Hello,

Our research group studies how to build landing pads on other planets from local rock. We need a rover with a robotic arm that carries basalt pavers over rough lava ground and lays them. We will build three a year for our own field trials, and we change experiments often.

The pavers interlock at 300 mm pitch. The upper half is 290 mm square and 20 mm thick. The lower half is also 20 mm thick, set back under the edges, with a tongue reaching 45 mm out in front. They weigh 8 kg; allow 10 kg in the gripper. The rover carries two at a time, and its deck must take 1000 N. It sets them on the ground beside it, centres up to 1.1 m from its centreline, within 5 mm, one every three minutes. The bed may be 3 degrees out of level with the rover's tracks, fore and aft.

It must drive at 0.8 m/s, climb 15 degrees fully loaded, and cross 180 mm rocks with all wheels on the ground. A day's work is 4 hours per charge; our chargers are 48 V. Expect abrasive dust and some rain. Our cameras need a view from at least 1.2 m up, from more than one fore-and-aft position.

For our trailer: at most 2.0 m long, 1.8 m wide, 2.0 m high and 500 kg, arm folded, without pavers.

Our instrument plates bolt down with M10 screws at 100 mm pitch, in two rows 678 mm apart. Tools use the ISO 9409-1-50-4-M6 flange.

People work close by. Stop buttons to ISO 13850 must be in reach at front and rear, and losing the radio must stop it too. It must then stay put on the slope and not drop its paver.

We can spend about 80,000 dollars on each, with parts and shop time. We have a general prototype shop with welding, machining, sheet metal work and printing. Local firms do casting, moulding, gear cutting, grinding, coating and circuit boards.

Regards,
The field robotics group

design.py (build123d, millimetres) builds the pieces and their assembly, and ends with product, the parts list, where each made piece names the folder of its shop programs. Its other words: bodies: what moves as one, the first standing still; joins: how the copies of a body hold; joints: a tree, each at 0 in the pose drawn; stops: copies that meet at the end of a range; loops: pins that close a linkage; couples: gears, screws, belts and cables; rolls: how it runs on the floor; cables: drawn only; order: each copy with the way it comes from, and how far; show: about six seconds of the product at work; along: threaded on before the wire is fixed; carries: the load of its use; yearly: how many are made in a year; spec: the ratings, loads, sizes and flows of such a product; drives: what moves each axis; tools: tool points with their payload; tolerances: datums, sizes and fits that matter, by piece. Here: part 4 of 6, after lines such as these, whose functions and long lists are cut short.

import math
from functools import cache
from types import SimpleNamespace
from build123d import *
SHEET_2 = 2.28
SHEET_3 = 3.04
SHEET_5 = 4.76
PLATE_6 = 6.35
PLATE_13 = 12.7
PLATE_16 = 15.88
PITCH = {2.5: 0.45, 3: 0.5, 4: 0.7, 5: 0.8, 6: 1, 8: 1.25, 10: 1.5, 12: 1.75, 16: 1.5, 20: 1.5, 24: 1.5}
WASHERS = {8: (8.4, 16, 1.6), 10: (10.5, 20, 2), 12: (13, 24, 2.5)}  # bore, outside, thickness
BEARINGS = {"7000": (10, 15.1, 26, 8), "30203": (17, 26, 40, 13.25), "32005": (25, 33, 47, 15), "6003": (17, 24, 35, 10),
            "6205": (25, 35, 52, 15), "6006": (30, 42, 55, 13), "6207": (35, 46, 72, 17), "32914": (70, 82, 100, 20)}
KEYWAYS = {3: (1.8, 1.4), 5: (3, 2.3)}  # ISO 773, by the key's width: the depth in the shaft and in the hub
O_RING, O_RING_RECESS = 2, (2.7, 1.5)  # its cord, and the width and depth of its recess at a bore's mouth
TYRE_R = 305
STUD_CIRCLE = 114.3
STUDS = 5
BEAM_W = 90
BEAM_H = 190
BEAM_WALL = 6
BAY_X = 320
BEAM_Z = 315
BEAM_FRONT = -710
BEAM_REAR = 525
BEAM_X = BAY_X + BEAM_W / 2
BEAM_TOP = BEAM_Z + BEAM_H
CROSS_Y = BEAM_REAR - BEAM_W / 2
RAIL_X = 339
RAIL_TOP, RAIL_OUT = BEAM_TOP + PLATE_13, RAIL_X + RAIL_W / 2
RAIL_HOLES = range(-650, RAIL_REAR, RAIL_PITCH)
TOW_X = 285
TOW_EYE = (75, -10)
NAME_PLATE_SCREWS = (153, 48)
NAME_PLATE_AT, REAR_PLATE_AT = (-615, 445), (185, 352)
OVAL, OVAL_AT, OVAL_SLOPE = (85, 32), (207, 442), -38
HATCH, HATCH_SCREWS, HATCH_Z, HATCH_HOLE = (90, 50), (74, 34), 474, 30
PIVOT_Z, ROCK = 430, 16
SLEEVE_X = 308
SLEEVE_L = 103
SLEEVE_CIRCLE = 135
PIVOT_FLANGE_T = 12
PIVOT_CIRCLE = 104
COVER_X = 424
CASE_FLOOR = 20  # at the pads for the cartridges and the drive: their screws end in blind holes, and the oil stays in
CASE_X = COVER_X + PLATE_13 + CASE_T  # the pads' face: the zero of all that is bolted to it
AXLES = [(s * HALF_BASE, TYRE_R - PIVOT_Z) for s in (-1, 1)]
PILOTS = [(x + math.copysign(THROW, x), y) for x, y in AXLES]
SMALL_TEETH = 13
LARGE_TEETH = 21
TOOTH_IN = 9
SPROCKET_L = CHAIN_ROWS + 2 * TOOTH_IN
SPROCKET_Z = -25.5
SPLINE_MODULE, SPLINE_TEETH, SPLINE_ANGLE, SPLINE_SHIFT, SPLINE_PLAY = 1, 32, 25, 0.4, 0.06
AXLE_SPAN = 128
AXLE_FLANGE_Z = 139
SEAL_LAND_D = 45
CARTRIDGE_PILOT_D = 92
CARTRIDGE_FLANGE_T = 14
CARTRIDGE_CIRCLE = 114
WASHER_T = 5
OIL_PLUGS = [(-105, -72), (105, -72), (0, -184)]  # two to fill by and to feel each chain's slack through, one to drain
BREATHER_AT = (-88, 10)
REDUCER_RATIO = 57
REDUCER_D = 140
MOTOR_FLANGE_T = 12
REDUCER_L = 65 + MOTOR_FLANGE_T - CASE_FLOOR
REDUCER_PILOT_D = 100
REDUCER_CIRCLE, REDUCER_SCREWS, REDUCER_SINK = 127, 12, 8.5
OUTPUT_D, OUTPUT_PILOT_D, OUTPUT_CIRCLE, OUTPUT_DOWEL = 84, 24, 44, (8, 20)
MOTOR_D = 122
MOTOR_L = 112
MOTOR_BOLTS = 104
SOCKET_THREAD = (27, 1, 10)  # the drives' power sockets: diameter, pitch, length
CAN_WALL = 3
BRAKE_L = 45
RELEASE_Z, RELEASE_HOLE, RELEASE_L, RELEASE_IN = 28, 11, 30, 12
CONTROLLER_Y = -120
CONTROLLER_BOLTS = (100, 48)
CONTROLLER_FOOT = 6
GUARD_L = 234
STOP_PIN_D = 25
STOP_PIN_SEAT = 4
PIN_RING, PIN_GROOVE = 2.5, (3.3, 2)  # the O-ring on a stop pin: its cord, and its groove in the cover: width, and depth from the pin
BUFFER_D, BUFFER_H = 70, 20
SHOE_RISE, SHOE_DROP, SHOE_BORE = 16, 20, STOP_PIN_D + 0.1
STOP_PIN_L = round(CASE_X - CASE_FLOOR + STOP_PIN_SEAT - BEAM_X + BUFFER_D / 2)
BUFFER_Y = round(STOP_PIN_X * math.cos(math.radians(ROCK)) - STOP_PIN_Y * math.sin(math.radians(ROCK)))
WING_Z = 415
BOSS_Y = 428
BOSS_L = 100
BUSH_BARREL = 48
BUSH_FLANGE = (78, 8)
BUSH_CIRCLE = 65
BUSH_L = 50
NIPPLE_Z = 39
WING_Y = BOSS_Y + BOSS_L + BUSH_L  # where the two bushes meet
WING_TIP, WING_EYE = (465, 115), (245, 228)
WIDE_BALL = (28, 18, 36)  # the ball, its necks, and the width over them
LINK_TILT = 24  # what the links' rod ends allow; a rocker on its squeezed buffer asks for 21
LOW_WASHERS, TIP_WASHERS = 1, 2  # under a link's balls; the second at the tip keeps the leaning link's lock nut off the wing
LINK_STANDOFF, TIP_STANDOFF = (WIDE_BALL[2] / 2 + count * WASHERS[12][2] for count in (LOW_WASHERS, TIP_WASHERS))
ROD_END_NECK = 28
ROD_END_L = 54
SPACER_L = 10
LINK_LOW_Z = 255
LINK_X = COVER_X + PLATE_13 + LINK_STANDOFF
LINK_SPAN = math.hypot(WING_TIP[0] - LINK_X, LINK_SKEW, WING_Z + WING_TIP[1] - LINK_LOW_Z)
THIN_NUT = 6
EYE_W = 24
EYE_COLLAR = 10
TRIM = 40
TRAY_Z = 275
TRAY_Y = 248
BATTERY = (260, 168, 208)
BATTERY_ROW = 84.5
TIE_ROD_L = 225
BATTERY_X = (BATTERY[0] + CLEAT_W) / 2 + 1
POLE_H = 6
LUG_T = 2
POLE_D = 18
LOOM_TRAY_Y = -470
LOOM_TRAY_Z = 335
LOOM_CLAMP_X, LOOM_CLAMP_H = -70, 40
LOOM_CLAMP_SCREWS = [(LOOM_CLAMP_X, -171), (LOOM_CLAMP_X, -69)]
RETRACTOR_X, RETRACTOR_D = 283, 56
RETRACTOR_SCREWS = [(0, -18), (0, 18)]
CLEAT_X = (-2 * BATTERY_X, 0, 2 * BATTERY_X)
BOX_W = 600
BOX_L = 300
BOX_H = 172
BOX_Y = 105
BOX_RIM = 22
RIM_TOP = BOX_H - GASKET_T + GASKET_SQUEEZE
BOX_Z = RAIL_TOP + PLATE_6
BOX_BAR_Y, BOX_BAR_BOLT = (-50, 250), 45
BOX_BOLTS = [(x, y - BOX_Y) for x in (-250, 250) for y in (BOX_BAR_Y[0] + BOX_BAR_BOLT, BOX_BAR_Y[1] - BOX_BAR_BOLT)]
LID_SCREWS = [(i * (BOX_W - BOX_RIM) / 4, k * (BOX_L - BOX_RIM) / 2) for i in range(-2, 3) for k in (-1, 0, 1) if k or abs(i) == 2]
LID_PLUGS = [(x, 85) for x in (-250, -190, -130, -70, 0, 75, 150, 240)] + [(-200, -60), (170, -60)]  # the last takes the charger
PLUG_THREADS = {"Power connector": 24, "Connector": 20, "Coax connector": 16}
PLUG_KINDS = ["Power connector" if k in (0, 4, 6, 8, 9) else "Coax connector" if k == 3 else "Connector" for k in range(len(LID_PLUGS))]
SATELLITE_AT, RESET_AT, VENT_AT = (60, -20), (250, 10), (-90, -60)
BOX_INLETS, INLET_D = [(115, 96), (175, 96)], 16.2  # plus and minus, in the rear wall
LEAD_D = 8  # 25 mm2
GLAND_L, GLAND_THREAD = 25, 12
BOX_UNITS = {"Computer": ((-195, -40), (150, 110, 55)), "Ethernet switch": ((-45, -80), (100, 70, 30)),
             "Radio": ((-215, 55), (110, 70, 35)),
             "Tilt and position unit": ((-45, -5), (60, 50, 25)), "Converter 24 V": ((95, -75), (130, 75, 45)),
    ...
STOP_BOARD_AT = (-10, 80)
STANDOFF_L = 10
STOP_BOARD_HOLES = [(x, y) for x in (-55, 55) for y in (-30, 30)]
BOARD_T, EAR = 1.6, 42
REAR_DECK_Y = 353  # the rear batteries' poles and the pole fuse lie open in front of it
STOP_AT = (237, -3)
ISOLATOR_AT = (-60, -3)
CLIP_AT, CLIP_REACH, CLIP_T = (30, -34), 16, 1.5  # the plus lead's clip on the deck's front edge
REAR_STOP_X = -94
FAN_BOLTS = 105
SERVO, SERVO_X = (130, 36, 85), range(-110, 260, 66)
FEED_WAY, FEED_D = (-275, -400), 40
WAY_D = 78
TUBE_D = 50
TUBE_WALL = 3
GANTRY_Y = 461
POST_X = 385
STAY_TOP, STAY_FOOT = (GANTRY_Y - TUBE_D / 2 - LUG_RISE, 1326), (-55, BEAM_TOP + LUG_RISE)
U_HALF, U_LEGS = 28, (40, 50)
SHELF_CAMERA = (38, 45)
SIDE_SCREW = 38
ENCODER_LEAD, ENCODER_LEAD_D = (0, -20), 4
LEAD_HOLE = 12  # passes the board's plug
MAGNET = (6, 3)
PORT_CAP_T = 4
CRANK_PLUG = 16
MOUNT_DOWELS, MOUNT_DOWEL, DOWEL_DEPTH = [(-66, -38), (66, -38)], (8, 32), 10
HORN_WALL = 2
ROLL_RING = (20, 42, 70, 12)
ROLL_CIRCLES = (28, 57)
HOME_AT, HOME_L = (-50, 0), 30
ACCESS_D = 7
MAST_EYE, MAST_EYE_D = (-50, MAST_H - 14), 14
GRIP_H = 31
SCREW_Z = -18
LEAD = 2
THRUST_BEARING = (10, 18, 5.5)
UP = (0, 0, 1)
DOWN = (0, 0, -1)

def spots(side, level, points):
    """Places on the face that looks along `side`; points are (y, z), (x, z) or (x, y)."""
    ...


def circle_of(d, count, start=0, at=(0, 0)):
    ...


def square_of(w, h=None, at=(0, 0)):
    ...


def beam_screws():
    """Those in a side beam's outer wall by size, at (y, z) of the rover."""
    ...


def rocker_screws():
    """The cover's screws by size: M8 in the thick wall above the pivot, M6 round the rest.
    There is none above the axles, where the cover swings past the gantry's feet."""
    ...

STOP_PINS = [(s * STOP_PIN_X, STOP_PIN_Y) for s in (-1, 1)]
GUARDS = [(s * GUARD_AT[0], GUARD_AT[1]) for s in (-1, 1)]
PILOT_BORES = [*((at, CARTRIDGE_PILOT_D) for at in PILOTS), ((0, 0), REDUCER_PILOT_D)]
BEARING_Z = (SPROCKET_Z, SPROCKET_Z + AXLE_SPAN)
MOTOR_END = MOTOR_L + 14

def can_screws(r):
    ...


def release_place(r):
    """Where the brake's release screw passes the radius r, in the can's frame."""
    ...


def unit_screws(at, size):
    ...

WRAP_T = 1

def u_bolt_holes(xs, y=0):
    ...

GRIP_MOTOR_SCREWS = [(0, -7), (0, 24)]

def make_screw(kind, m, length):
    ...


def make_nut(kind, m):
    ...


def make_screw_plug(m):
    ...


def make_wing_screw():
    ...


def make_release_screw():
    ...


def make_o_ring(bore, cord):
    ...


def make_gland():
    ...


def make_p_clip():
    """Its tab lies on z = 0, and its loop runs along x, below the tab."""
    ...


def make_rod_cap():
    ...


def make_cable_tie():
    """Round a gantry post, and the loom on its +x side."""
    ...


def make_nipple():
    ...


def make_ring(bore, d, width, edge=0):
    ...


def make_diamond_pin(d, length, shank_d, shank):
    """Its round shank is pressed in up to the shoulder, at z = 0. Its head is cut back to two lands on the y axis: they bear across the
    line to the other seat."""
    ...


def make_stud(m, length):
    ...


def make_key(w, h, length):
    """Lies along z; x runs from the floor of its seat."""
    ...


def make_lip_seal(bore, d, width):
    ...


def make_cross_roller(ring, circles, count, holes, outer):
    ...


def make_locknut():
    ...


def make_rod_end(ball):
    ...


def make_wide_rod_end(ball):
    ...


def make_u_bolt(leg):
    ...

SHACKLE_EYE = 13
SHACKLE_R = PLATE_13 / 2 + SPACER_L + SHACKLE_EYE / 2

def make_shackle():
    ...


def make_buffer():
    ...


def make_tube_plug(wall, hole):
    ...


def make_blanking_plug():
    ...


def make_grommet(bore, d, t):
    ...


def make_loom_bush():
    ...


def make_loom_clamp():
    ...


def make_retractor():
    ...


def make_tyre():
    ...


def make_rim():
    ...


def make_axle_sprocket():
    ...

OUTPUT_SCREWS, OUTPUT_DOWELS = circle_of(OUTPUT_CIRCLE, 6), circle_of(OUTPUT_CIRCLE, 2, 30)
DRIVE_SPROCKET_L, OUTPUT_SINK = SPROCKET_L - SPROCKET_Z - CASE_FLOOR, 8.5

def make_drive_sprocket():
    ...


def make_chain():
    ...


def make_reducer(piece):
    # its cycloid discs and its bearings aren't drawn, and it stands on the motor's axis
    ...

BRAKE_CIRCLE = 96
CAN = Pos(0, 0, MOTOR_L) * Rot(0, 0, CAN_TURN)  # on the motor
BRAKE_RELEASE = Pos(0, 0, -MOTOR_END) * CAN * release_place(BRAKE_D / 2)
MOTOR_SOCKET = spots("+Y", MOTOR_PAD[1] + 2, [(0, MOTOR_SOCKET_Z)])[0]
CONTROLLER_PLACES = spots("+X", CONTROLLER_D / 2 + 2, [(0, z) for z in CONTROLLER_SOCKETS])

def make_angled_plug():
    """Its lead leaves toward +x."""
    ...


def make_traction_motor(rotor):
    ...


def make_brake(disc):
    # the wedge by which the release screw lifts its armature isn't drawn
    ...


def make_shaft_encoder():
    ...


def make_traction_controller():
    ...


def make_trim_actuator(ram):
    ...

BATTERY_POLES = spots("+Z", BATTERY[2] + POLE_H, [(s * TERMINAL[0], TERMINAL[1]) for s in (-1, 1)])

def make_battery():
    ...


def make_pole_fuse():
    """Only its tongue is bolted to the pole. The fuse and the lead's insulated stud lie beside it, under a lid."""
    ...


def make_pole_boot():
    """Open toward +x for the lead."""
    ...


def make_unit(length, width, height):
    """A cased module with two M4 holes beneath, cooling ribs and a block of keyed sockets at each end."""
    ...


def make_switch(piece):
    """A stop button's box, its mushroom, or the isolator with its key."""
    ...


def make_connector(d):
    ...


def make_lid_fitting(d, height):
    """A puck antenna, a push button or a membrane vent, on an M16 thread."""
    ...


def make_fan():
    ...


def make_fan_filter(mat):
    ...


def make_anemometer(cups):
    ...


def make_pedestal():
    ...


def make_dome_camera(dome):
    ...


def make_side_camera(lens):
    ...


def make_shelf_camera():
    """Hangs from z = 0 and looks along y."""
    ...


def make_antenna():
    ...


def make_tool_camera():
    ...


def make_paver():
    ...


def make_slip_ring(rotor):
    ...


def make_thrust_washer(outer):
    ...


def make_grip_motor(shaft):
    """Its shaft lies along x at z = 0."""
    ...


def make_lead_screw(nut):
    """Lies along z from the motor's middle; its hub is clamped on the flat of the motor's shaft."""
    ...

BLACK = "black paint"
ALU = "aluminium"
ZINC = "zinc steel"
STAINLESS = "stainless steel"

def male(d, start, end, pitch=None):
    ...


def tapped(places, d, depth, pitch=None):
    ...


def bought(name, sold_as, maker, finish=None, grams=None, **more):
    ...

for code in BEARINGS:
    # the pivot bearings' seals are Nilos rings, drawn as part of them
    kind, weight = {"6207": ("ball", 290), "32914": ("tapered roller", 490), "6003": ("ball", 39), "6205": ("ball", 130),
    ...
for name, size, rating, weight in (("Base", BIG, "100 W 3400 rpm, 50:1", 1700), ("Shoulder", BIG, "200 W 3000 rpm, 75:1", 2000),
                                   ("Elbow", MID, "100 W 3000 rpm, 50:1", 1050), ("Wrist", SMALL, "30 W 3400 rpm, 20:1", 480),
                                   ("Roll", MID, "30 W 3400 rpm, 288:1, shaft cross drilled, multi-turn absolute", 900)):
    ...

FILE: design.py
for name, (_, size) in BOX_UNITS.items():
    sold, weight = {"Computer": ("fanless computer 12 V 25 W with CAN", 1100), "Ethernet switch": ("Ethernet switch with PoE, 24 V 30 W",
            350), "Radio": ("data radio 12 V 8 W with stop relay", 300),
                    "Tilt and position unit": ("inertial and satellite position unit 5 V 1 W", 90),
                    "Contactor": ("main contactor 48 V 200 A with mirror contact, suppressed coil 12 V 5 W", 420),
                    "Second contactor": ("main contactor 48 V 200 A with precharge and mirror contact, suppressed coil 12 V 5 W", 450),
                    "Safety relay": ("safety relay 12 V 2 W, two channels, four safety contacts 24 V 6 A, with monitored reset and feedback loop",
                                     220),
                    "Shunt regulator": ("shunt regulator 58 V with its resistor, 50 W, 2 kW for a second", 250),
                    "Branch fuses": ("fuse block 80 V with minus bar: 2 x 50 A, 25 A, 10 A", 150),
                    "Main fuse": ("fuse block 80 V with minus bar and current sensor: 100 A main, 10 A converters, 20 A charger", 200),
                    "Converter 24 V": ("DC converter 48 V to 24 V 8 A", 650),
                    "Converter 12 V": ("DC converter 48 V to 12 V 6 A", 300), "Converter 5 V": ("DC converter 48 V to 5 V 3 A", 120)}[name]
    bought(name, sold, (make_unit, *size), "dark grey paint", weight, threads=tapped(spots("-Z", 0, unit_screws((0, 0), size)), 4, 9))
bought("Servo drive", "servo drive 48 V 10 A, 20 A peak, CAN, with STO and a brake output fed from its own 24 V input",
       (make_unit, *SERVO), "dark grey paint", 330, threads=tapped(spots("-Z", 0, unit_screws((0, 0), SERVO)), 4, 9))
WHEEL = "wheel 24x10-8: chevron tyre on a steel rim, 5 x 114.3"
REDUCER = (f"flat cycloidal reducer size {REDUCER_D}, {REDUCER_RATIO}:1, 268 N m, 670 N m peak, sealed, flange output on roller bearings for 11 kN "
           "radial, with motor flange and keyed input")
MOTOR = "brushless motor 48 V 1.5 kW 3000 rpm, IP65, keyed shaft, with socket for power, brake and encoder"
BRAKE = "spring-applied brake 24 V 20 W 8 N m, with screw-worked hand release and its monitor switch"
ACTUATOR = "linear actuator 48 V 6 kN, 80 stroke, self-locking, with encoder and CAN driver with STO"
bought("Tyre", WHEEL, (make_tyre,), "#3b3a39 rubber", 7800, material="rubber NR")
bought("Rim", WHEEL, (make_rim,), BLACK, 3200, material="steel DC01")
bought("Axle sprocket", f"sprocket 12B-1, {LARGE_TEETH} teeth, hardened, bore splined to the axle, module {SPLINE_MODULE} x {SPLINE_TEETH}",
       (make_axle_sprocket,), "steel", 1500)
bought("Drive sprocket", f"double sprocket for two 12B-1 chains, {SMALL_TEETH} teeth, hardened, bored and drilled for a flange",
       (make_drive_sprocket,), "steel", 950)
bought("Chain", "roller chain 12B-1, 64 links with connecting link", (make_chain,), "blackened steel", 1500)
for name, m, weight in (("Oil plug", 20, 30), ("Worm plug", CRANK_PLUG, 15)):
    bought(name, f"screw plug M{m}x1.5 with sealing ring", (make_screw_plug, m), ZINC, weight, threads=[male(m, (0, 0, 0), (0, 0, -m / 2))])
for bore, cord in ((CARTRIDGE_PILOT_D, O_RING), (REDUCER_PILOT_D, O_RING), (STOP_PIN_D, PIN_RING)):
    bought(f"O-ring {bore}", f"ORING {bore}x{cord}", (make_o_ring, bore, cord), "black rubber", material="rubber NBR")
bought("Sealing washer", "bonded sealing washer 8.7x14x1, NBR lip", (make_ring, 8.7, 14, 1), ZINC, 1)
bought("Guard stud", "ROD M8x25", (make_stud, 8, 25))
bought("Grease nipple", "grease nipple DIN 71412 M6", (make_nipple,), ZINC, 3, threads=[male(6, (0, 0, 0), (0, 0, -5))])
bought("Axle seal", "double-lip shaft seal 45x72x10 NBR", (make_lip_seal, SEAL_LAND_D, BEARINGS["6207"][2], 10), "black rubber",
       material="rubber NBR")
bought("Reducer case", REDUCER, (make_reducer, "case"), ALU, 4200,
       threads=tapped(spots("+Z", REDUCER_L, square_of(MOTOR_BOLTS)), 8, MOTOR_FLANGE_T))
bought("Reducer output", REDUCER, (make_reducer, "output"), "steel", 2100, threads=tapped(spots("-Z", -CASE_FLOOR, OUTPUT_SCREWS), 8, 15))

bought("Reducer input", REDUCER, (make_reducer, "input"), "steel", 240)


def socket_threads(places):
    d, pitch, length = SOCKET_THREAD
    return [male(d, p.position, (p * Pos(0, 0, length)).position, pitch) for p in places]


bought("Traction stator", MOTOR, (make_traction_motor, False), "#d99a3c anodised aluminium", 4800,
       threads=tapped(spots("+Z", MOTOR_END, circle_of(BRAKE_CIRCLE, 3)), 5, 12) + socket_threads([MOTOR_SOCKET])
       + tapped([CAN * p for p in can_screws(MOTOR_D / 2 - CAN_WALL)], 4, 9))
bought("Traction rotor", MOTOR, (make_traction_motor, True), "steel", 2200)
bought("Brake", BRAKE, (make_brake, False), ZINC, 1500,
       threads=tapped(spots("+Z", BRAKE_L, circle_of(62, 2)), 3, 8) + tapped([BRAKE_RELEASE], 8, RELEASE_IN + 6))
bought("Brake disc", BRAKE, (make_brake, True), "steel", 200)
# run in by hand, it lifts the brake so that the rover can be pushed or towed
bought("Release screw", f"knurled thumb screw M8x{RELEASE_L}, cone point, with locking patch", (make_release_screw,), "red plastic", 20,
       threads=[male(8, (0, 0, 0), (0, 0, 3 - RELEASE_L))])
bought("Motor encoder", "kit shaft encoder 5 V, 1024 lines", (make_shaft_encoder,), "black plastic", 60)
bought("Traction controller", "sealed motor controller 48 V 60 A, CAN, with STO and a brake output fed from its own 24 V input",
       (make_traction_controller,), BLACK, 1600, threads=socket_threads(CONTROLLER_PLACES))
for name, ways in (("Motor plug", "3 x 60 A with brake and encoder pins"), ("Supply plug", "2 x 60 A with signal pins")):
    bought(name, f"sealed keyed angled plug M{SOCKET_THREAD[0]}x{SOCKET_THREAD[1]}, {ways}", (make_angled_plug,), ZINC, 120,
           threads=tapped([Pos(0, 0, SOCKET_THREAD[2])], SOCKET_THREAD[0], SOCKET_THREAD[2], SOCKET_THREAD[1]))
bought("Trim actuator", ACTUATOR, (make_trim_actuator, False), "#8a8d90 paint", 3900)
bought("Trim ram", ACTUATOR, (make_trim_actuator, True), STAINLESS, 900)
bought("Rod end", "sealed rod end M12 male", (make_rod_end, False), ZINC, 70, threads=[male(12, (20, 0, 0), (ROD_END_L, 0, 0))])
bought("Rod end ball", "sealed rod end M12 male", (make_rod_end, True), "steel", 22)
WIDE_ROD_END = f"sealed high-misalignment rod end M12 male, necked ball, {LINK_TILT} degrees each way"
bought("Wide rod end", WIDE_ROD_END, (make_wide_rod_end, False), ZINC, 90, threads=[male(12, (24, 0, 0), (ROD_END_L, 0, 0))])
bought("Wide rod end ball", WIDE_ROD_END, (make_wide_rod_end, True), "steel", 80)
bought("Locknut", "self-locking bearing nut M70x2", (make_locknut,), "blackened steel", 230, threads=tapped([Location()], 70, 12, 2))
bought("Buffer", f"polyurethane buffer {BUFFER_D}x{BUFFER_H}, 90 Shore A, 15 kN, on a steel plate with M10 stud", (make_buffer,), "black rubber", 190,
       material="rubber PU", threads=[male(10, (0, 0, 0), (0, 0, -12))])
bought("Shackle", "shackle for an M12 bolt", (make_shackle,), ZINC, 170)
for name, leg in zip(("U-bolt", "Long U-bolt"), U_LEGS):
    bought(name, f"U-bolt pipe clamp M6 for 50 tube, legs {leg}", (make_u_bolt, leg), STAINLESS, 40,
           threads=[male(6, (0, s * U_HALF, 24), (0, s * U_HALF, leg)) for s in (-1, 1)])
bought("Tube plug", "rubber plug for 50 tube", (make_tube_plug, TUBE_WALL, 0), "black rubber", 10, material="rubber EPDM")
bought("Horn bush", "open rubber bush for 50 tube", (make_tube_plug, HORN_WALL, 36), "black rubber", 10, material="rubber EPDM")
for name, sizes in (("Can grommet", (8, RELEASE_HOLE, CAN_WALL)), ("Loom grommet", (70, WAY_D, SHEET_3)),
                    ("Mast grommet", (6, MAST_EYE_D, SHEET_5)), ("Feed grommet", (32, FEED_D, PLATE_13))):
    bought(name, "split grommet {}x{} for a wall of {:.1f}".format(*sizes), (make_grommet, *sizes), "black rubber", material="rubber NBR")
bought("Cap grommet", f"split sealing grommet {ENCODER_LEAD_D}x{LEAD_HOLE} for a wall of {PORT_CAP_T}, grips 3.5 to 4.5",
       (make_grommet, ENCODER_LEAD_D, LEAD_HOLE, PORT_CAP_T), "black rubber", material="rubber NBR")
bought("Cable gland", "cable gland M16x1.5, IP68, long thread, with sealing ring, grips 5 to 10", (make_gland,), "black plastic", 8,
       threads=[male(16, (0, 0, 0), (0, 0, -GLAND_THREAD))])
bought("Lead clip", f"rubber-lined P-clip for {LEAD_D} mm, M5", (make_p_clip,), "black rubber", 5)
bought("Rod cap", "insulating rubber cap for an M6 thread", (make_rod_cap,), "black rubber", material="rubber EPDM")
bought("Cable tie", "cable tie 4.8 x 300", (make_cable_tie,), "black plastic", 1, material="PA6")
bought("Wing screw", "wing screw DIN 316 M4x12", (make_wing_screw,), STAINLESS, 4, threads=[male(4, (0, 0, 0), (0, 0, -12))])
bought("Loom bush", f"bell-mouthed cable bush 70x{WAY_D}", (make_loom_bush,), "black plastic", 35, material="PA6")
bought("Loom clamp", "split cable clamp block for 2 x 24 and 2 x 12", (make_loom_clamp,), "black plastic", 110, material="PA6")
bought("Retractor", "spring cable retractor 40 N, 1 m cord with a sleeve for the looms", (make_retractor,), "black plastic", 320,
       threads=tapped(spots("-Z", 0, RETRACTOR_SCREWS), 5, 10))
bought("Blanking plug", f"rubber plug for a {ACCESS_D} hole", (make_blanking_plug,), "black rubber", material="rubber NBR")
bought("Battery", "sealed lead battery 12 V 75 Ah, group 24", (make_battery,), "dark grey plastic", 21300,
       threads=tapped(BATTERY_POLES, 6, 12))
bought("Pole fuse", "battery terminal fuse 58 V 125 A in a covered holder, with M6 tongue and insulated output stud", (make_pole_fuse,),
       "red plastic", 70)
bought("Pole boot", f"insulating rubber boot {POLE_D} mm, open to one side", (make_pole_boot,), "black rubber", material="rubber EPDM")
bought("Cable lug", "crimped ring terminal 25 mm2, M6", (make_ring, 6.4, 14, LUG_T), "copper", 2)
bought("Stop box", "latching stop button, 2 break contacts 24 V 3 A, boxed", (make_switch, "box"), "yellow plastic", 140)
bought("Stop mushroom", "latching stop button, 2 break contacts 24 V 3 A, boxed", (make_switch, "mushroom"), "red plastic", 20)
bought("Isolator", "battery isolator switch 48 V 200 A, with terminal cover", (make_switch, "isolator"), "black plastic", 260)
# no two connectors on the lid have the same keying
for name, sold, weight in (("Power connector", "sealed keyed power connector M24, 2 x 63 A with signal pins", 130),
                           ("Connector", "sealed keyed circular connector M20", 70), ("Coax connector", "N bulkhead connector M16", 45)):
    bought(name, sold + ", socket with plug", (make_connector, PLUG_THREADS[name]), "#9a9c96 paint", weight,
           threads=[male(PLUG_THREADS[name], (0, 0, 0), (0, 0, -9))])
for name, sold, sizes, finish, weight in (("Satellite antenna", "active GNSS antenna, fed by its coax, M16 stud", (66, 20), "white plastic", 140),
                                          ("Reset button", "sealed push button M16, make contact 24 V 2 A", (22, 8), "blue plastic", 15),
                                          ("Breather", "oil-repellent membrane vent M16x1.5, IP68", (20, 8), "black plastic", 6)):
    bought(name, sold, (make_lid_fitting, *sizes), finish, weight, threads=[male(16, (0, 0, 0), (0, 0, -14))])
bought("Home switch", "reed switch 24 V in an M8 threaded barrel", (make_stud, 8, HOME_L), "black plastic", 6,
       threads=[male(8, (0, 0, 0), (0, 0, -HOME_L))])
bought("Fan", "fan 120 mm 24 V 4 W", (make_fan,), "black plastic", 160, threads=tapped(spots("+Z", 25, square_of(FAN_BOLTS)), 4, 25))
bought("Filter bezel", "fan filter 120 mm", (make_fan_filter, False), "black plastic", 35)
bought("Filter mat", "fan filter 120 mm", (make_fan_filter, True), "#3f8fb5 plastic", 6)
bought("Anemometer", "cup anemometer 5 V", (make_anemometer, False), "black plastic", 220)
bought("Anemometer cups", "cup anemometer 5 V", (make_anemometer, True), "black plastic", 40)
bought("Pedestal", "camera pedestal with ball head", (make_pedestal,), "dark grey paint", 380, threads=[male(6, (0, 0, 114), (0, 0, 121))])
bought("Dome camera", "dome network camera, PoE 5 W", (make_dome_camera, False), "white plastic", 420,
       threads=tapped(spots("-Y", -62, [(0, -9)]), 6, 9))
bought("Dome", "dome network camera, PoE 5 W", (make_dome_camera, True), "black plastic", 40)
bought("Side camera", "turret network camera, PoE 4 W", (make_side_camera, False), "white plastic", 350,
       threads=tapped(spots("-Z", 0, [(0, s * SIDE_SCREW) for s in (-1, 1)]), 4, 9))
bought("Side camera lens", "turret network camera, PoE 4 W", (make_side_camera, True), "dark grey plastic", 20)
bought("Shelf camera", "bullet network camera, PoE 4 W", (make_shelf_camera,), "light grey paint", 330,
       threads=tapped(spots("+Z", 0, [(0, s * SHELF_CAMERA[1]) for s in (-1, 1)]), 6, 12))
bought("Antenna", "whip antenna 2.4 GHz", (make_antenna,), "#d5deea plastic", 260, threads=[male(16, (0, 0, 0), (0, 0, -14))])
bought("Tool camera", "inspection network camera 24 V 2 W, M16 nose", (make_tool_camera,), BLACK, 110,
       threads=[male(16, (0, 0, 0), (0, 0, -12))])
bought("Paver", "sintered basalt paver, 300 pitch", (make_paver,), "#8a5f60 paint", 8000, prop=True)
ROLL_BEARING = "crossed roller bearing 20x70x12, sealed, with mounting holes"
GRIP_MOTOR = "worm gear motor 48 V 30 W 150 rpm 1 N m, double shaft, with encoder and keyed 6-way plug"
bought("Roll bearing outer", ROLL_BEARING, (make_cross_roller, ROLL_RING, ROLL_CIRCLES, 6, (3.4, 3.4), 1), "steel", 190)
bought("Roll bearing inner", ROLL_BEARING, (make_cross_roller, ROLL_RING, ROLL_CIRCLES, 6, (3.4, 3.4), 0), "steel", 100)
bought("Grip motor", GRIP_MOTOR, (make_grip_motor, False), ZINC, 210, threads=tapped(spots("-Z", -GRIP_H - SCREW_Z, GRIP_MOTOR_SCREWS), 3,
        4.5))
bought("Grip motor shaft", GRIP_MOTOR, (make_grip_motor, True), "steel", 25)
SLIP_RING_SOLD = "capsule slip ring 12.4 mm with flange, 6 x 2 A, 240 V"
bought("Slip ring", SLIP_RING_SOLD, (make_slip_ring, False), "black plastic", 8)
bought("Slip ring rotor", SLIP_RING_SOLD, (make_slip_ring, True), "black plastic", 2)
for name, outer in (("Thrust shaft washer", False), ("Thrust housing washer", True)):
    bought(name, "thrust ball bearing F10-18M {}x{}x{}".format(*THRUST_BEARING), (make_thrust_washer, outer), "steel", 3)
for hand in ("Right", "Left"):
    bought(f"{hand} lead screw", f"lead screw Tr10x{LEAD} {hand.lower()} hand, with clamp hub and bronze nut", (make_lead_screw, False),
           STAINLESS, 65)
    bought(f"{hand} lead nut", f"lead screw Tr10x{LEAD} {hand.lower()} hand, with clamp hub and bronze nut", (make_lead_screw, True),
           "bronze", 42)
bought("Encoder magnet", "MAGNET 6x3", (make_ring, 0, *MAGNET))  # one that is magnetised across its diameter
bought("Home magnet", "MAGNET 6x3", (make_ring, 0, *MAGNET))
bought("Jaw pin", "hardened dowel pin ISO 8734 6x55", (make_ring, 0, 6, 55, 0.6), "blackened steel")
bought("Tie rod", f"ROD M6x{TIE_ROD_L}", (make_stud, 6, TIE_ROD_L))
bought("Standoff", f"STANDOFF M3x{STANDOFF_L}", (make_ring, 3, 4.2, STANDOFF_L))


# ================================================================ putting it together
COPIES = {}
JOINS = []
JOINTS = []
COUPLES = []
LOOPS = []
STOPS = []
DRIVES = []
LENGTHS = (4, 5, 6, 8, 10, 12, 16, 20, 25, 30, 35, 40, 45, 50, 55, 60, 65, 70, 75, 80, 85, 90)
FASTENERS = {"ISO4762": "Cap screw", "ISO7380": "Button screw", "ISO4017": "Bolt", "ISO7040": "Lock nut", "ISO4035": "Thin nut"}
HERE, FLIP = Location(), Rot(180, 0, 0)


def way(frame, direction=UP):
    return [round(v, 6) for v in (frame * Pos(*direction)).position - frame.position]


def point(frame, x=0, y=0, z=0):
    return [round(v, 3) for v in (frame * Pos(x, y, z)).position]


def join(kind, host, *copies):
    JOINS.extend([copy, host, kind] for copy in copies)


def joint(name, kind, on, moves, frame, axis=UP, **more):
    JOINTS.append({"name": name, "type": kind, "on": on, "moves": moves, "at": point(frame), "axis": way(frame, axis), **more})


class Bench:
    """One stage of assembly: what is put, in order. Places and ways are given in the stage's own frame."""

    def __init__(self, name, body, frame=HERE):
        self.name, self.body, self.frame, self.steps = name, body, frame, []

    def aside(self, name, body=None, frame=HERE):
        return Bench(f"{self.name} {name}", body or self.body, self.frame * frame)

    def copy(self, piece, place, body=None):
        name = f"{piece}-{sum(c[0] == piece for c in COPIES.values()) + 1}"
        COPIES[name] = (piece, self.frame * place, body or self.body)
        return name

    def step(self, names, source, travel, **more):
        self.steps.append({"put": names, **({"from": way(self.frame, source), "travel": travel} if self.steps and source else {}), **more})
        return names if len(names) > 1 else names[0]

    def put(self, piece, places=HERE, source=UP, travel=80, body=None, **more):
        return self.step([self.copy(piece, p, body) for p in (places if isinstance(places, list) else [places])], source, travel, **more)

    def unit(self, source, travel, *parts):
        return self.step([self.copy(*p) for p in parts], source, travel)

    def take(self, group, source=UP, travel=200):
        self.steps.append({"group": group.name, "steps": group.steps})
        self.steps.append({"put": ["@" + group.name], "from": way(self.frame, source), "travel": travel})

    def screws(self, m, reach, places, kind="ISO4762", body=None, strong=False, black=False):
        """The longest stock screw that stays within `reach`: stainless, bright or `black`, or if `strong` zinc-flake steel of class 10.9.
        All that have no lock nut go in with medium threadlocker."""
        length = max(v for v in LENGTHS if v <= reach)
        piece = bought(f"{FASTENERS[kind]} M{m}x{length}" + " 10.9" * strong + " black" * black, f"{kind} M{m}x{length}",
                       (make_screw, kind, m, length), ZINC if strong else "black " * black + STAINLESS)
        return self.put(piece, places, way(places[0]), length + 2, body)

    def nuts(self, m, places, kind="ISO7040", body=None, travel=25, path=None):
        thread = f"M{m}x{PITCH[m]}" if m > 12 else f"M{m}"
        piece = bought(f"{FASTENERS[kind]} {thread}", f"{kind} {thread}", (make_nut, kind, m), STAINLESS)
        return self.put(piece, places, None, body=body, path=path) if path else self.put(piece, places, way(places[0]), travel, body)

    def washers(self, m, places, body=None):
        """Gives the places on top of them."""
        bore, d, t = WASHERS[m]
        self.put(bought(f"Washer M{m}", f"ISO7089 M{m}", (make_ring, bore, d, t), STAINLESS), places, way(places[0]), 15, body)
        return [p * Pos(0, 0, t) for p in places]

    def bolt(self, frame, top, bottom, body=None, strong=False):
        """An M12 bolt down the frame's z, with a lock nut under `bottom`."""
        self.screws(12, top - bottom + 20, [frame * Pos(0, 0, top)], "ISO4017", body, strong)
        self.nuts(12, [frame * Pos(0, 0, bottom) * FLIP], body=body, travel=20)

    def dowels(self, d, length, places, body=None):
        piece = bought(f"Dowel {d}x{length}", f"ISO2338 {d}x{length}", (make_ring, 0, d, length, d / 10), "steel")
        return self.put(piece, places, way(places[0]), 50, body)

    def diamond_pin(self, pin, place):
        """The place's x runs toward the round dowel or spigot that it works with."""
        sold = f"hardened diamond locating pin {pin.d}x{pin.length} with shoulder, press-fit shank {pin.shank_d}x{pin.shank}"
        piece = bought(f"Diamond pin {pin.d}x{pin.length}", sold, (make_diamond_pin, pin.d, pin.length, pin.shank_d, pin.shank), "steel")
        return self.put(piece, place, way(place), 50)

    def key(self, d, key, frame, body=None):
        piece = bought("Key {}x{}x{}".format(*key), "parallel key ISO 773 {}x{}x{}".format(*key), (make_key, *key), "steel")
        return self.put(piece, frame * Pos(d / 2 - KEYWAYS[key[0]][0], 0, 0), way(frame, (1, 0, 0)), 15, body)

    def bearing(self, code, place, source, travel, shaft, housing=None):
        return self.unit(source, travel, (f"Bearing {code} inner", place, shaft), (f"Bearing {code} outer", place, housing))

    def clamp(self, piece, place, tube_axis, thickness, xs, host):
        """A plate on a 50 tube by U-bolts; the frame's x runs along the tube, its z toward the plate."""
        plate = self.put(piece, place, way(tube_axis), 90) if piece else None
        bolts = self.put("U-bolt" if thickness <= PLATE_6 else "Long U-bolt", [tube_axis * Pos(x, 0, 0) for x in xs], way(tube_axis, DOWN),
                         80)
        self.nuts(6, [tube_axis * p for p in spots("+Z", TUBE_D / 2 + thickness, u_bolt_holes(xs))])
        join("clamp", host, *(bolts if len(xs) > 1 else [bolts]))
        return plate


def outboard(s, x, y=0, z=0):
    """z points to side s; y is up."""
    return Location(Plane((s * x, y, z), (0, s, 0), (s, 0, 0)))


def facing(s, x, y, z):
    """z points along s * y; y is up."""
    return Location(Plane((x, y, z), (-s, 0, 0), (0, s, 0)))


SIDES = {1: "right", -1: "left"}
X, Y = {s: (s, 0, 0) for s in SIDES}, {s: (0, s, 0) for s in SIDES}


def build_frame(main):
    cross = main.put("Cross beam", Pos(-BAY_X, CROSS_Y, BEAM_Z) * Rot(0, 0, -90))
    join("weld", cross, main.put("Wing boss", facing(1, 0, BOSS_Y, WING_Z), Y[1], 130),
         *main.put("Tow lug", [outboard(1, s * TOW_X, BEAM_REAR, BEAM_Z) for s in SIDES], Y[1], 20))
    beams = {}
    for s in SIDES:  # TIG fillets, in a jig; then both beams are bored in line for the pivot sleeves, and the frame is coated
        beam = beams[s] = main.put("Side beam" if s > 0 else "Left side beam", Pos(s * BEAM_X, BEAM_FRONT, BEAM_Z), X[s])
        join("weld", beam, cross, main.put("Payload rail", Pos(s * RAIL_X, 0, BEAM_TOP)),
             main.put("Lug", outboard(s, POST_X, STAY_FOOT[0], BEAM_TOP)))
    tray = main.put("Battery tray", Pos(0, TRAY_Y, TRAY_Z), DOWN, 150)
    for sheet in (tray, main.put("Loom tray", Pos(0, LOOM_TRAY_Y, LOOM_TRAY_Z), DOWN, 150)):
        join("weld", sheet, *beams.values())
    join("weld", tray, *main.put("Battery cleat", [Pos(x, TRAY_Y, TRAY_Z + SHEET_3) for x in CLEAT_X], UP, 260))
    tray = Pos(0, LOOM_TRAY_Y, LOOM_TRAY_Z)
    main.put("Loom clamp", tray * Pos(0, 0, SHEET_2))
    main.screws(6, SHEET_2 + LOOM_CLAMP_H + 10, [tray * p for p in spots("-Z", 0, LOOM_CLAMP_SCREWS)], "ISO7380")
    main.nuts(6, [tray * p for p in spots("+Z", SHEET_2 + LOOM_CLAMP_H, LOOM_CLAMP_SCREWS)])
    main.put("Retractor", tray * Pos(RETRACTOR_X, 0, SHEET_2))
    main.screws(5, 10, [tray * Pos(RETRACTOR_X, 0) * p for p in spots("-Z", 0, RETRACTOR_SCREWS)], "ISO7380")
    for s in SIDES:
        pivot = main.aside(f"{SIDES[s]} pivot", frame=outboard(s, SLEEVE_X, 0, PIVOT_Z))
        sleeve = pivot.put("Pivot sleeve")
        for z, source in ((0, DOWN), (SLEEVE_L - BEARINGS["32914"][3], UP)):
            join("press", sleeve, pivot.bearing("32914", Pos(0, 0, z), source, 30, f"{SIDES[s]} rocker")[1])
        main.take(pivot, X[-s], 130)
        main.screws(6, 20, [pivot.frame * p for p in spots("-Z", 0, circle_of(SLEEVE_CIRCLE, 6))])
        join("glue", beams[s], sleeve)  # retaining compound in both walls
        join("glue", beams[s], main.put("Nut plate", Pos(s * BEAM_X, GANTRY_Y, BEAM_TOP - BEAM_WALL - PLATE_13), Y[1], 130),
             main.put("Beam cap", facing(1, s * BEAM_X, BEAM_FRONT, BEAM_Z + BEAM_H / 2), Y[-1], 20),
             main.put("Rear cap", facing(-1, s * BEAM_X, BEAM_REAR, BEAM_Z + BEAM_H / 2), Y[1], 20))
        wall, outside = BAY_X + BEAM_W, "+X" if s > 0 else "-X"
        main.put("Name plate", outboard(s, wall, *NAME_PLATE_AT), X[s], 10)
        main.put("Oval plate", outboard(s, wall, *OVAL_AT) * Rot(0, 0, s * OVAL_SLOPE), X[s], 10)
        for m, points in beam_screws().items():
            main.screws(m, 8, spots(outside, s * (wall + SHEET_2 * (m < 5)), points), "ISO7380")
        main.put("Buffer", spots("-Z", BEAM_Z, [(s * BEAM_X, t * BUFFER_Y) for t in (-1, 1)]), DOWN, 15)
        eye = outboard(1, s * TOW_X, BEAM_REAR, BEAM_Z) * Pos(*TOW_EYE)
        main.put("Link spacer", [eye * Pos(0, 0, z) for z in (PLATE_13 / 2, -PLATE_13 / 2 - SPACER_L)], DOWN, 40)
        main.put("Shackle", Pos(eye.position) * Rot(0, 0, 90), DOWN, 40)
        main.bolt(eye, SHACKLE_R + SHACKLE_EYE / 2, -SHACKLE_R - SHACKLE_EYE / 2)
    for piece, at, m, screws in (("Name plate", REAR_PLATE_AT, 3, NAME_PLATE_SCREWS), ("Rear hatch", (0, HATCH_Z), 6, HATCH_SCREWS)):
        main.put(piece, facing(1, at[0], BEAM_REAR, at[1]), Y[1], 10)
        main.screws(m, 6 + 0.7 * m, spots("+Y", BEAM_REAR + SHEET_2, square_of(*screws, at)), "ISO7380")


def build_axle(rocker, body, at, pilot):
    bench, w = rocker.aside(body, frame=Pos(*at)), BEARINGS["6207"][3]
    cartridge = bench.put("Axle cartridge", Rot(0, 0, 180 * (at[0] < 0)))
    outboard_ring, _ = bench.bearing("6207", Pos(0, 0, BEARING_Z[1]), UP, 40, body)
    join("press", cartridge, bench.put("Axle seal", Pos(0, 0, AXLE_FLANGE_Z - 14), UP, 15))
    bench.put("Axle spacer", Pos(0, 0, SPROCKET_Z + w), DOWN, 140, body)
    inboard_ring, _ = bench.bearing("6207", Pos(0, 0, SPROCKET_Z), DOWN, 25, body)
    rocker.take(bench, UP, 30)
    rocker.screws(8, CARTRIDGE_FLANGE_T + 11, spots("+Z", CARTRIDGE_FLANGE_T, circle_of(CARTRIDGE_CIRCLE, 6, 0, pilot)))
    hub = rocker.aside(body + " hub", body, Pos(*at))
    join("press", hub.put("Axle"), outboard_ring, inboard_ring)
    hub.screws(12, 35, spots("-Z", AXLE_FLANGE_Z, circle_of(STUD_CIRCLE, STUDS)), "ISO4017")  # the wheel studs
    rocker.take(hub, UP, 230)  # pressed in, with a tube under the inboard inner ring
    sprocket = rocker.put("Axle sprocket", Pos(*at, SPROCKET_Z) * FLIP if at[0] < 0 else Pos(*at, SPROCKET_Z - SPROCKET_L), DOWN, 70, body)
    end_washer(rocker, Pos(*at, SPROCKET_Z - SPROCKET_L) * FLIP, body)
    return sprocket


def end_washer(bench, face, body=None):
    bench.put("End washer", face, way(face), 10, body)
    bench.screws(12, 25, [face * Pos(0, 0, WASHER_T)], "ISO4017", body)


def wheel_name(s, at):
    return f"{SIDES[s]} {'front' if s * at[0] < 0 else 'rear'} wheel"


def build_rocker(main, s):
    side = SIDES[s]
    name, shaft, rotor = f"{side} rocker", f"{side} sprocket", f"{side} rotor"
    bench = Bench(name, name, outboard(s, CASE_X, 0, PIVOT_Z))
    bench.put("Rocker case")
    joint(name, "hinge", "frame", name, Pos(s * BEAM_X, 0, PIVOT_Z), X[1], range=[-ROCK, ROCK],
          holds_by="load")  # the ground sets it, and the differential ties it to the other rocker
    for at, d in PILOT_BORES:  # greased, so that a cartridge turns in its ring when its chain is set
        bench.put(f"O-ring {d}", Pos(*at, -O_RING_RECESS[1] / 2), UP, 10)
    sprockets = [build_axle(bench, wheel_name(s, at), at, pilot) for at, pilot in zip(AXLES, PILOTS)]
    _, output, sun = bench.unit(UP, 40, ("Reducer case", HERE), ("Reducer output", HERE, shaft), ("Reducer input", HERE, rotor))
    bench.screws(6, REDUCER_L - REDUCER_SINK + 11.5, spots("+Z", REDUCER_L - REDUCER_SINK, circle_of(REDUCER_CIRCLE, REDUCER_SCREWS)), strong=True)
    motor = Pos(0, 0, REDUCER_L)
    by = bench.unit(UP, 40, ("Traction stator", motor), ("Traction rotor", motor, rotor))
    bench.screws(8, 21, spots("+Z", REDUCER_L + 10, square_of(MOTOR_BOLTS)))
    brake = motor * Pos(0, 0, MOTOR_END)
    bench.unit(UP, 70, ("Brake", brake), ("Brake disc", brake, rotor))
    bench.screws(5, BRAKE_L + 11, [brake * p for p in spots("+Z", BRAKE_L, circle_of(BRAKE_CIRCLE, 3))])
    bench.put("Motor encoder", brake * Pos(0, 0, BRAKE_L), UP, 25)
    bench.screws(3, 10, [brake * p for p in spots("+Z", BRAKE_L + 3, circle_of(62, 2))])
    can = bench.aside("can", frame=motor * CAN)
    hole = release_place(MOTOR_D / 2 - CAN_WALL)
    join("snap", can.put("Motor can"), can.put("Can grommet", hole, way(hole), 10))
    bench.take(can, UP, 100)
    for place in can_screws(MOTOR_D / 2):
        bench.screws(4, 10, [motor * CAN * place], "ISO7380")
    release = brake * BRAKE_RELEASE * Pos(0, 0, RELEASE_L - RELEASE_IN)
    bench.put("Release screw", release, way(release), RELEASE_L + 2)
    rearward = Rot(0, 0, 90 - 90 * s)  # on both sides the plugs and their leads lie behind the drive
    controller = Pos(0, CONTROLLER_Y) * rearward
    bench.put("Traction controller", controller, UP, 290)
    bench.screws(6, CONTROLLER_FOOT + 11, spots("+Z", CONTROLLER_FOOT, square_of(*CONTROLLER_BOLTS, (0, CONTROLLER_Y))))
    bench.put("Oil plug", spots("+Z", 0, OIL_PLUGS), UP, 15)
    bench.put("Breather", Pos(*BREATHER_AT), UP, 20)
    bench.put("Guard stud", spots("+Z", 14, GUARDS), UP, 30)
    bench.put("Guard rod", spots("+Z", 0, GUARDS), UP, 20)
    bench.put("Guard plate", Pos(0, 0, GUARD_L), UP, 40)
    bench.screws(8, SHEET_5 + 15, spots("+Z", GUARD_L + SHEET_5, GUARDS), "ISO7380")
    for piece, place in (("Supply plug", controller * CONTROLLER_PLACES[0]), ("Motor plug", controller * CONTROLLER_PLACES[1]),
                         ("Motor plug", motor * MOTOR_SOCKET)):
        bench.put(piece, place * rearward, way(place), 15)
    pinned = bench.aside("sprocket", shaft)  # its dowels are pressed in on the bench, and slide into the reducer's flange
    pinion = pinned.put("Drive sprocket", Pos(0, 0, SPROCKET_Z - SPROCKET_L))
    join("press", pinion, *pinned.dowels(*OUTPUT_DOWEL, spots("+Z", -CASE_FLOOR - DOWEL_DEPTH, OUTPUT_DOWELS)))
    bench.take(pinned, DOWN, 80)
    bench.screws(8, DRIVE_SPROCKET_L - OUTPUT_SINK + 13, spots("-Z", SPROCKET_Z - SPROCKET_L + OUTPUT_SINK, OUTPUT_SCREWS), body=shaft, strong=True)
    joint(shaft, "hinge", name, shaft, Pos(s * CASE_X, 0, PIVOT_Z), X[1])
    joint(rotor, "hinge", name, rotor, Pos(s * CASE_X, 0, PIVOT_Z) * Pos(s * (REDUCER_L + MOTOR_L / 2), 0, 0), X[1])
    for at, sprocket in sorted(zip(AXLES, sprockets), key=lambda pair: s * pair[0][0]):
        wheel, z = wheel_name(s, at), SPROCKET_Z - (TOOTH_IN if at[0] < 0 else SPROCKET_L - TOOTH_IN)
        chain = bench.put("Chain", Pos(0, 0, z) * Rot(0, 0, math.degrees(math.atan2(at[1], at[0]))), None, in_place="wound")
        joint(wheel, "hinge", name, wheel, Pos(s * (CASE_X + AXLE_SPAN / 2), s * at[0], TYRE_R), X[1])
        if "front" in wheel:
            COUPLES.append({"follows": shaft, "drive": wheel, "between": [pinion, sprocket], "belt": chain})
            # one motor drives both wheels of a side, and the rating is that of the side; it is listed at the front wheel
            DRIVES.append({"joint": wheel, "by": by, "rated": 325, "peak": 470, "speed": 180, "brake": True})
        else:
            COUPLES.append({"follows": wheel, "drive": shaft, "between": [sprocket, pinion], "belt": chain})
    COUPLES.append({"follows": rotor, "drive": shaft, "ratio": REDUCER_RATIO, "between": [sun, output], "unit": True})
    pins = [Pos(x, y, STOP_PIN_SEAT - CASE_FLOOR) * Rot(0, 0, -math.copysign(ROCK, x)) for x, y in STOP_PINS[::s]]
    bench.put("Stop pin", pins, DOWN, 80)
    bench.put("Sealing washer", spots("+Z", 0, STOP_PINS), UP, 10)
    bench.screws(8, 1 + CASE_FLOOR - STOP_PIN_SEAT + 14, spots("+Z", 1, STOP_PINS))
    lid = bench.aside("cover", frame=Pos(0, 0, COVER_X - CASE_X))
    lid.put("Rocker cover", HERE if s > 0 else Pos(0, 0, PLATE_13) * Rot(0, 180, 0))
    lid.put(f"O-ring {STOP_PIN_D}", spots("+Z", PLATE_13 / 2, STOP_PINS), UP, 15)
    lid.put("Pivot tube", HERE, DOWN, 20)
    lid.screws(8, PLATE_13 + PIVOT_FLANGE_T + 0.5, spots("+Z", PLATE_13, circle_of(PIVOT_CIRCLE, 8, 22.5)), strong=True)
    bench.take(lid, DOWN, 100)  # metal on metal, with flange sealant on the joint; its O-rings slide over the greased pins
    for m, points in rocker_screws().items():
        bench.screws(m, PLATE_13 + 2.2 * m, spots("-Z", COVER_X - CASE_X, points))
    shoes = bench.put("Stop shoe", [pin * Pos(0, 0, -STOP_PIN_L) for pin in pins], DOWN, BUFFER_D + 5)
    for pin in pins:
        bench.screws(6, 30, [pin * p for p in spots("-Y", -SHOE_DROP, [(0, BUFFER_D / 2 - STOP_PIN_L)])], "ISO7380")
    main.take(bench, X[s], 200)
    main.put("Locknut", outboard(s, SLEEVE_X, 0, PIVOT_Z), X[-s], 20, name)
    STOPS.extend({"joint": name, "at": t * ROCK, "between": [shoe, f"Buffer-{2 * (s < 0) + k + 1}"]}
                 for k, (t, shoe) in enumerate(zip((-1, 1), shoes)))


def rod_ends(bench, piece, ends, length, host_body, ball_bodies):
    """Screws a rod end and its nut into each end of the strut that lies along the bench's z; `ends` are the balls' places."""
    for k, (ball, ball_body) in enumerate(zip(ends, ball_bodies)):
        along = Pos(0, 0, k * length) * (FLIP if k else HERE)
        local = bench.frame.inverse() * ball
        axis = Vector(way(local))
        axis = Vector(axis.X, axis.Y, 0).normalized()
        eye = bench.aside(f"eye {k + 1}")
        eye.unit(None, 0, (piece, Location(Plane((0, 0, k * length), way(along), axis)), host_body), (piece + " ball", local, ball_body))
        eye.nuts(12, [along * Pos(0, 0, ROD_END_NECK)], "ISO4035", travel=30)
        bench.take(eye, way(along, DOWN), 30)

def build_differential(main):
    wings = {}
    for s in SIDES:
        name = f"{SIDES[s]} wing"
        frame = wings[s] = facing(-s, 0, WING_Y - s, WING_Z)
        bench = Bench(name, name, frame)
        bench.put("Wing")
        bench.put("Wing bush", Pos(0, 0, -1), UP, 25)
        bench.screws(6, BUSH_FLANGE[1] + PLATE_16, spots("+Z", PLATE_16 + BUSH_FLANGE[1], circle_of(BUSH_CIRCLE, 6)))
        bench.put("Grease nipple", spots("+Y", BUSH_BARREL / 2, [(0, NIPPLE_Z - 1)]), Y[1], 10)
        main.take(bench, Y[1], 110)
        joint(name, "hinge", "frame", name, Pos(0, WING_Y - s * BUSH_L / 2, WING_Z), Y[1], range=[-26, 26])
    main.put("Wing pin", facing(1, 0, BOSS_Y + BOSS_L, WING_Z), Y[1], 220)
    end_washer(main, facing(-1, 0, BOSS_Y, WING_Z))
    for s in SIDES:
        wing, link, rocker = (f"{SIDES[s]} {kind}" for kind in ("wing", "link", "rocker"))
        low, tip = outboard(s, LINK_X, WING_Y, LINK_LOW_Z), wings[s] * Pos(*WING_TIP, -TIP_STANDOFF) * FLIP
        mounts = ((low, LINK_STANDOFF, PLATE_13, rocker), (tip, TIP_STANDOFF, PLATE_16, wing))
        for (ball, standoff, t, body), count in zip(mounts, (LOW_WASHERS, TIP_WASHERS)):  # washers on each face of the aluminium
            for k in range(count):
                main.washers(12, [ball * Pos(0, 0, k * WASHERS[12][2] - standoff)], body)
            main.washers(12, [ball * Pos(0, 0, -standoff - t) * FLIP], body)
        bench = Bench(link, link, Location(Plane(low.position, z_dir=tip.position - low.position)))
        bench.put("Link rod", Pos(0, 0, ROD_END_NECK + THIN_NUT))
        rod_ends(bench, "Wide rod end", (low, tip), LINK_SPAN, link, (rocker, wing))
        main.take(bench, X[s], 80)
        for ball, standoff, t, body in mounts:
            main.bolt(ball, WIDE_BALL[2] / 2, -standoff - t - WASHERS[12][2], body, strong=True)
        joint(link, "ball", wing, link, Pos(tip.position), UP, range=[-LINK_TILT, LINK_TILT])
        LOOPS.append({"type": "ball", "between": [link, rocker], "at": point(low), "axis": X[1]})
    face = WING_Y + 1 + PLATE_16 + EYE_COLLAR
    eyes = {s: facing(1, s * WING_EYE[0], face, WING_Z + WING_EYE[1]) for s in SIDES}
    collars = {1: EYE_COLLAR + PLATE_16 + 2, -1: EYE_COLLAR}
    for s, piece in ((1, "Long eye sleeve"), (-1, "Short eye sleeve")):
        main.put(piece, eyes[s] * Pos(0, 0, -collars[s]), Y[1], 20, f"{SIDES[s]} wing")
    actuator = eyes[1] * Pos(0, 0, EYE_W / 2 + 0.1)
    by = main.unit(Y[1], 60, ("Trim actuator", actuator, "trim case"), ("Trim ram", actuator, "trim ram"))
    for s in SIDES:
        main.put("End washer", eyes[s] * Pos(0, 0, EYE_W + 0.2), Y[1], 10, f"{SIDES[s]} wing")
        main.bolt(eyes[s], EYE_W + 0.2 + WASHER_T, -collars[s] - PLATE_16, f"{SIDES[s]} wing", strong=True)
    joint("trim swing", "hinge", "right wing", "trim case", actuator, range=[-10, 10])
    joint("pitch trim", "slide", "trim case", "trim ram", actuator * Pos(340, 0, 0), X[1], range=[-TRIM, TRIM])
    LOOPS.append({"between": ["trim ram", "left wing"], "at": point(actuator, 2 * WING_EYE[0]), "axis": Y[1]})
    DRIVES.append({"joint": "pitch trim", "by": by, "rated": 6000, "peak": 8000, "speed": 8, "brake": True})


def rail_screws(bench, thickness, points):
    bench.screws(10, WASHERS[10][2] + thickness + PLATE_13 - 0.5, bench.washers(10, spots("+Z", RAIL_TOP + thickness, points)), "ISO7380")


def stop_button(bench, place):
    bench.unit(way(place), 70, ("Stop box", place), ("Stop mushroom", place))
    bench.screws(5, 10, [place * p for p in spots("+Z", 4, [(s * EAR, 0) for s in SIDES])])


def connect_poles(main, batteries):
    """Bolts a lug, or on the pack's plus pole the fuse's tongue, to each pole, and covers it. Each lead leaves toward the next pole."""
    for name in batteries:
        for pole in BATTERY_POLES:
            x, y, z = (COPIES[name][1] * pole).position
            rear = y > TRAY_Y
            turn = 180 * (x > 0) if abs(x) < BATTERY_X else 90 - 180 * rear if x > 0 else 0 if rear else -45
            place = Pos(x, y, z) * Rot(0, 0, turn)
            main.put("Pole fuse" if rear and x < -BATTERY_X else "Cable lug", place, UP, 20)
            main.screws(6, 12, [place * Pos(0, 0, LUG_T)], "ISO4017")
            join("clamp", name, main.put("Pole boot", place * Pos(0, 0, -POLE_H), UP, 20))


def build_supply(main):
    floor, top = TRAY_Z + SHEET_3, TRAY_Z + SHEET_3 + BATTERY[2]
    rods = [(x, TRAY_Y + s * BATTERY_ROW) for x in CLEAT_X for s in SIDES]
    ends = spots("+Z", floor + 1 + TIE_ROD_L, rods)
    tie_rods = main.put("Tie rod", ends, UP, 260)
    batteries = [main.put("Battery", Pos(x, y, floor) * Rot(0, 0, 180 * (y > TRAY_Y)), UP, 260)
                 for x, y in square_of(2 * BATTERY_X, 2 * BATTERY_ROW, (0, TRAY_Y))]
    main.put("Battery strap", [Pos(0, TRAY_Y + s * BATTERY_ROW, top) for s in SIDES], UP, 50)
    main.nuts(6, spots("+Z", top + PLATE_6, rods), travel=40)
    for tie_rod, cap in zip(tie_rods, main.put("Rod cap", ends, UP, 10)):
        join("clamp", tie_rod, cap)
    connect_poles(main, batteries[::2])
    deck = RAIL_TOP + PLATE_13
    main.put("Rear deck", Pos(0, REAR_DECK_Y, RAIL_TOP))
    rail_screws(main, PLATE_13, [(s * RAIL_X, RAIL_HOLES[-1]) for s in SIDES])
    main.put("Isolator", Pos(ISOLATOR_AT[0], REAR_DECK_Y + ISOLATOR_AT[1], deck))
    main.screws(5, 10, spots("+Z", deck + 4, [(ISOLATOR_AT[0] + s * EAR, REAR_DECK_Y + ISOLATOR_AT[1]) for s in SIDES]))
    clip = Pos(CLIP_AT[0], REAR_DECK_Y + CLIP_AT[1], deck)
    main.put("Lead clip", clip, UP, 20)
    main.screws(5, 10, [clip * Pos(0, 0, CLIP_T)])
    stop_button(main, Pos(STOP_AT[0], REAR_DECK_Y + STOP_AT[1], deck))
    stop_button(main, Pos(REAR_STOP_X, CROSS_Y, BEAM_TOP))
    return batteries[1::2]


def build_enclosure(main):
    main.put("Enclosure bar", [Pos(0, y, RAIL_TOP) * Rot(0, 0, 180 * k) for k, y in enumerate(BOX_BAR_Y)])
    rail_screws(main, PLATE_6, [(s * RAIL_X, y) for s in SIDES for y in BOX_BAR_Y])
    box = main.aside("enclosure", frame=Pos(0, BOX_Y, BOX_Z))
    tub = box.put("Enclosure")
    rim = box.put("Enclosure rim", Pos(0, 0, RIM_TOP - PLATE_6), UP, 20)
    join("weld", tub, rim)
    holes = [(STOP_BOARD_AT[0] + u, STOP_BOARD_AT[1] + v) for u, v in STOP_BOARD_HOLES]
    join("press", tub, *box.put("Standoff", spots("+Z", 0, holes), DOWN, 15))
    box.put("Cable gland", spots("+Y", BOX_L / 2, BOX_INLETS), Y[1], 15)
    box.nuts(16, spots("-Y", BOX_L / 2 - SHEET_2, BOX_INLETS), "ISO4035", path=[[0, -BOX_RIM - 10, 0], [0, 0, BOX_H]])
    box.put("Stop board", Pos(*STOP_BOARD_AT, STANDOFF_L), UP, 200)
    box.screws(3, STANDOFF_L, spots("+Z", STANDOFF_L + BOARD_T, holes))
    for name, (at, size) in BOX_UNITS.items():
        box.put(name, Pos(*at, SHEET_2), UP, 200)
    box.screws(4, 10, spots("-Z", 0, [p for at, size in BOX_UNITS.values() for p in unit_screws(at, size)]), "ISO7380")
    main.take(box, UP, 60)
    main.screws(6, 10, [box.frame * p for p in spots("+Z", SHEET_2, BOX_BOLTS)], "ISO7380")
    join("glue", tub, main.put("Dust wrap", facing(1, 0, BOX_Y - BOX_L / 2 - WRAP_T, BOX_Z + BOX_H / 2), None,
                               in_place="wound"))  # taped on
    join("glue", rim, main.put("Lid gasket", box.frame * Pos(0, 0, RIM_TOP), UP, 20))
    lid = main.aside("lid", frame=box.frame * Pos(0, 0, BOX_H + SHEET_5))
    lid.put("Enclosure lid", Pos(0, 0, -SHEET_5))
    for piece, at in (*zip(PLUG_KINDS, LID_PLUGS), ("Satellite antenna", SATELLITE_AT), ("Reset button", RESET_AT), ("Breather", VENT_AT)):
        lid.put(piece, Pos(*at), UP, 20)
    main.take(lid, UP, 80)  # it is wired while it stands on its rear edge
    corners = square_of(BOX_W - BOX_RIM, BOX_L - BOX_RIM)
    main.put("Wing screw", [lid.frame * Pos(*at) for at in corners], UP, 14)
    main.screws(4, 12, [lid.frame * Pos(*at) for at in LID_SCREWS if at not in corners], "ISO7380")
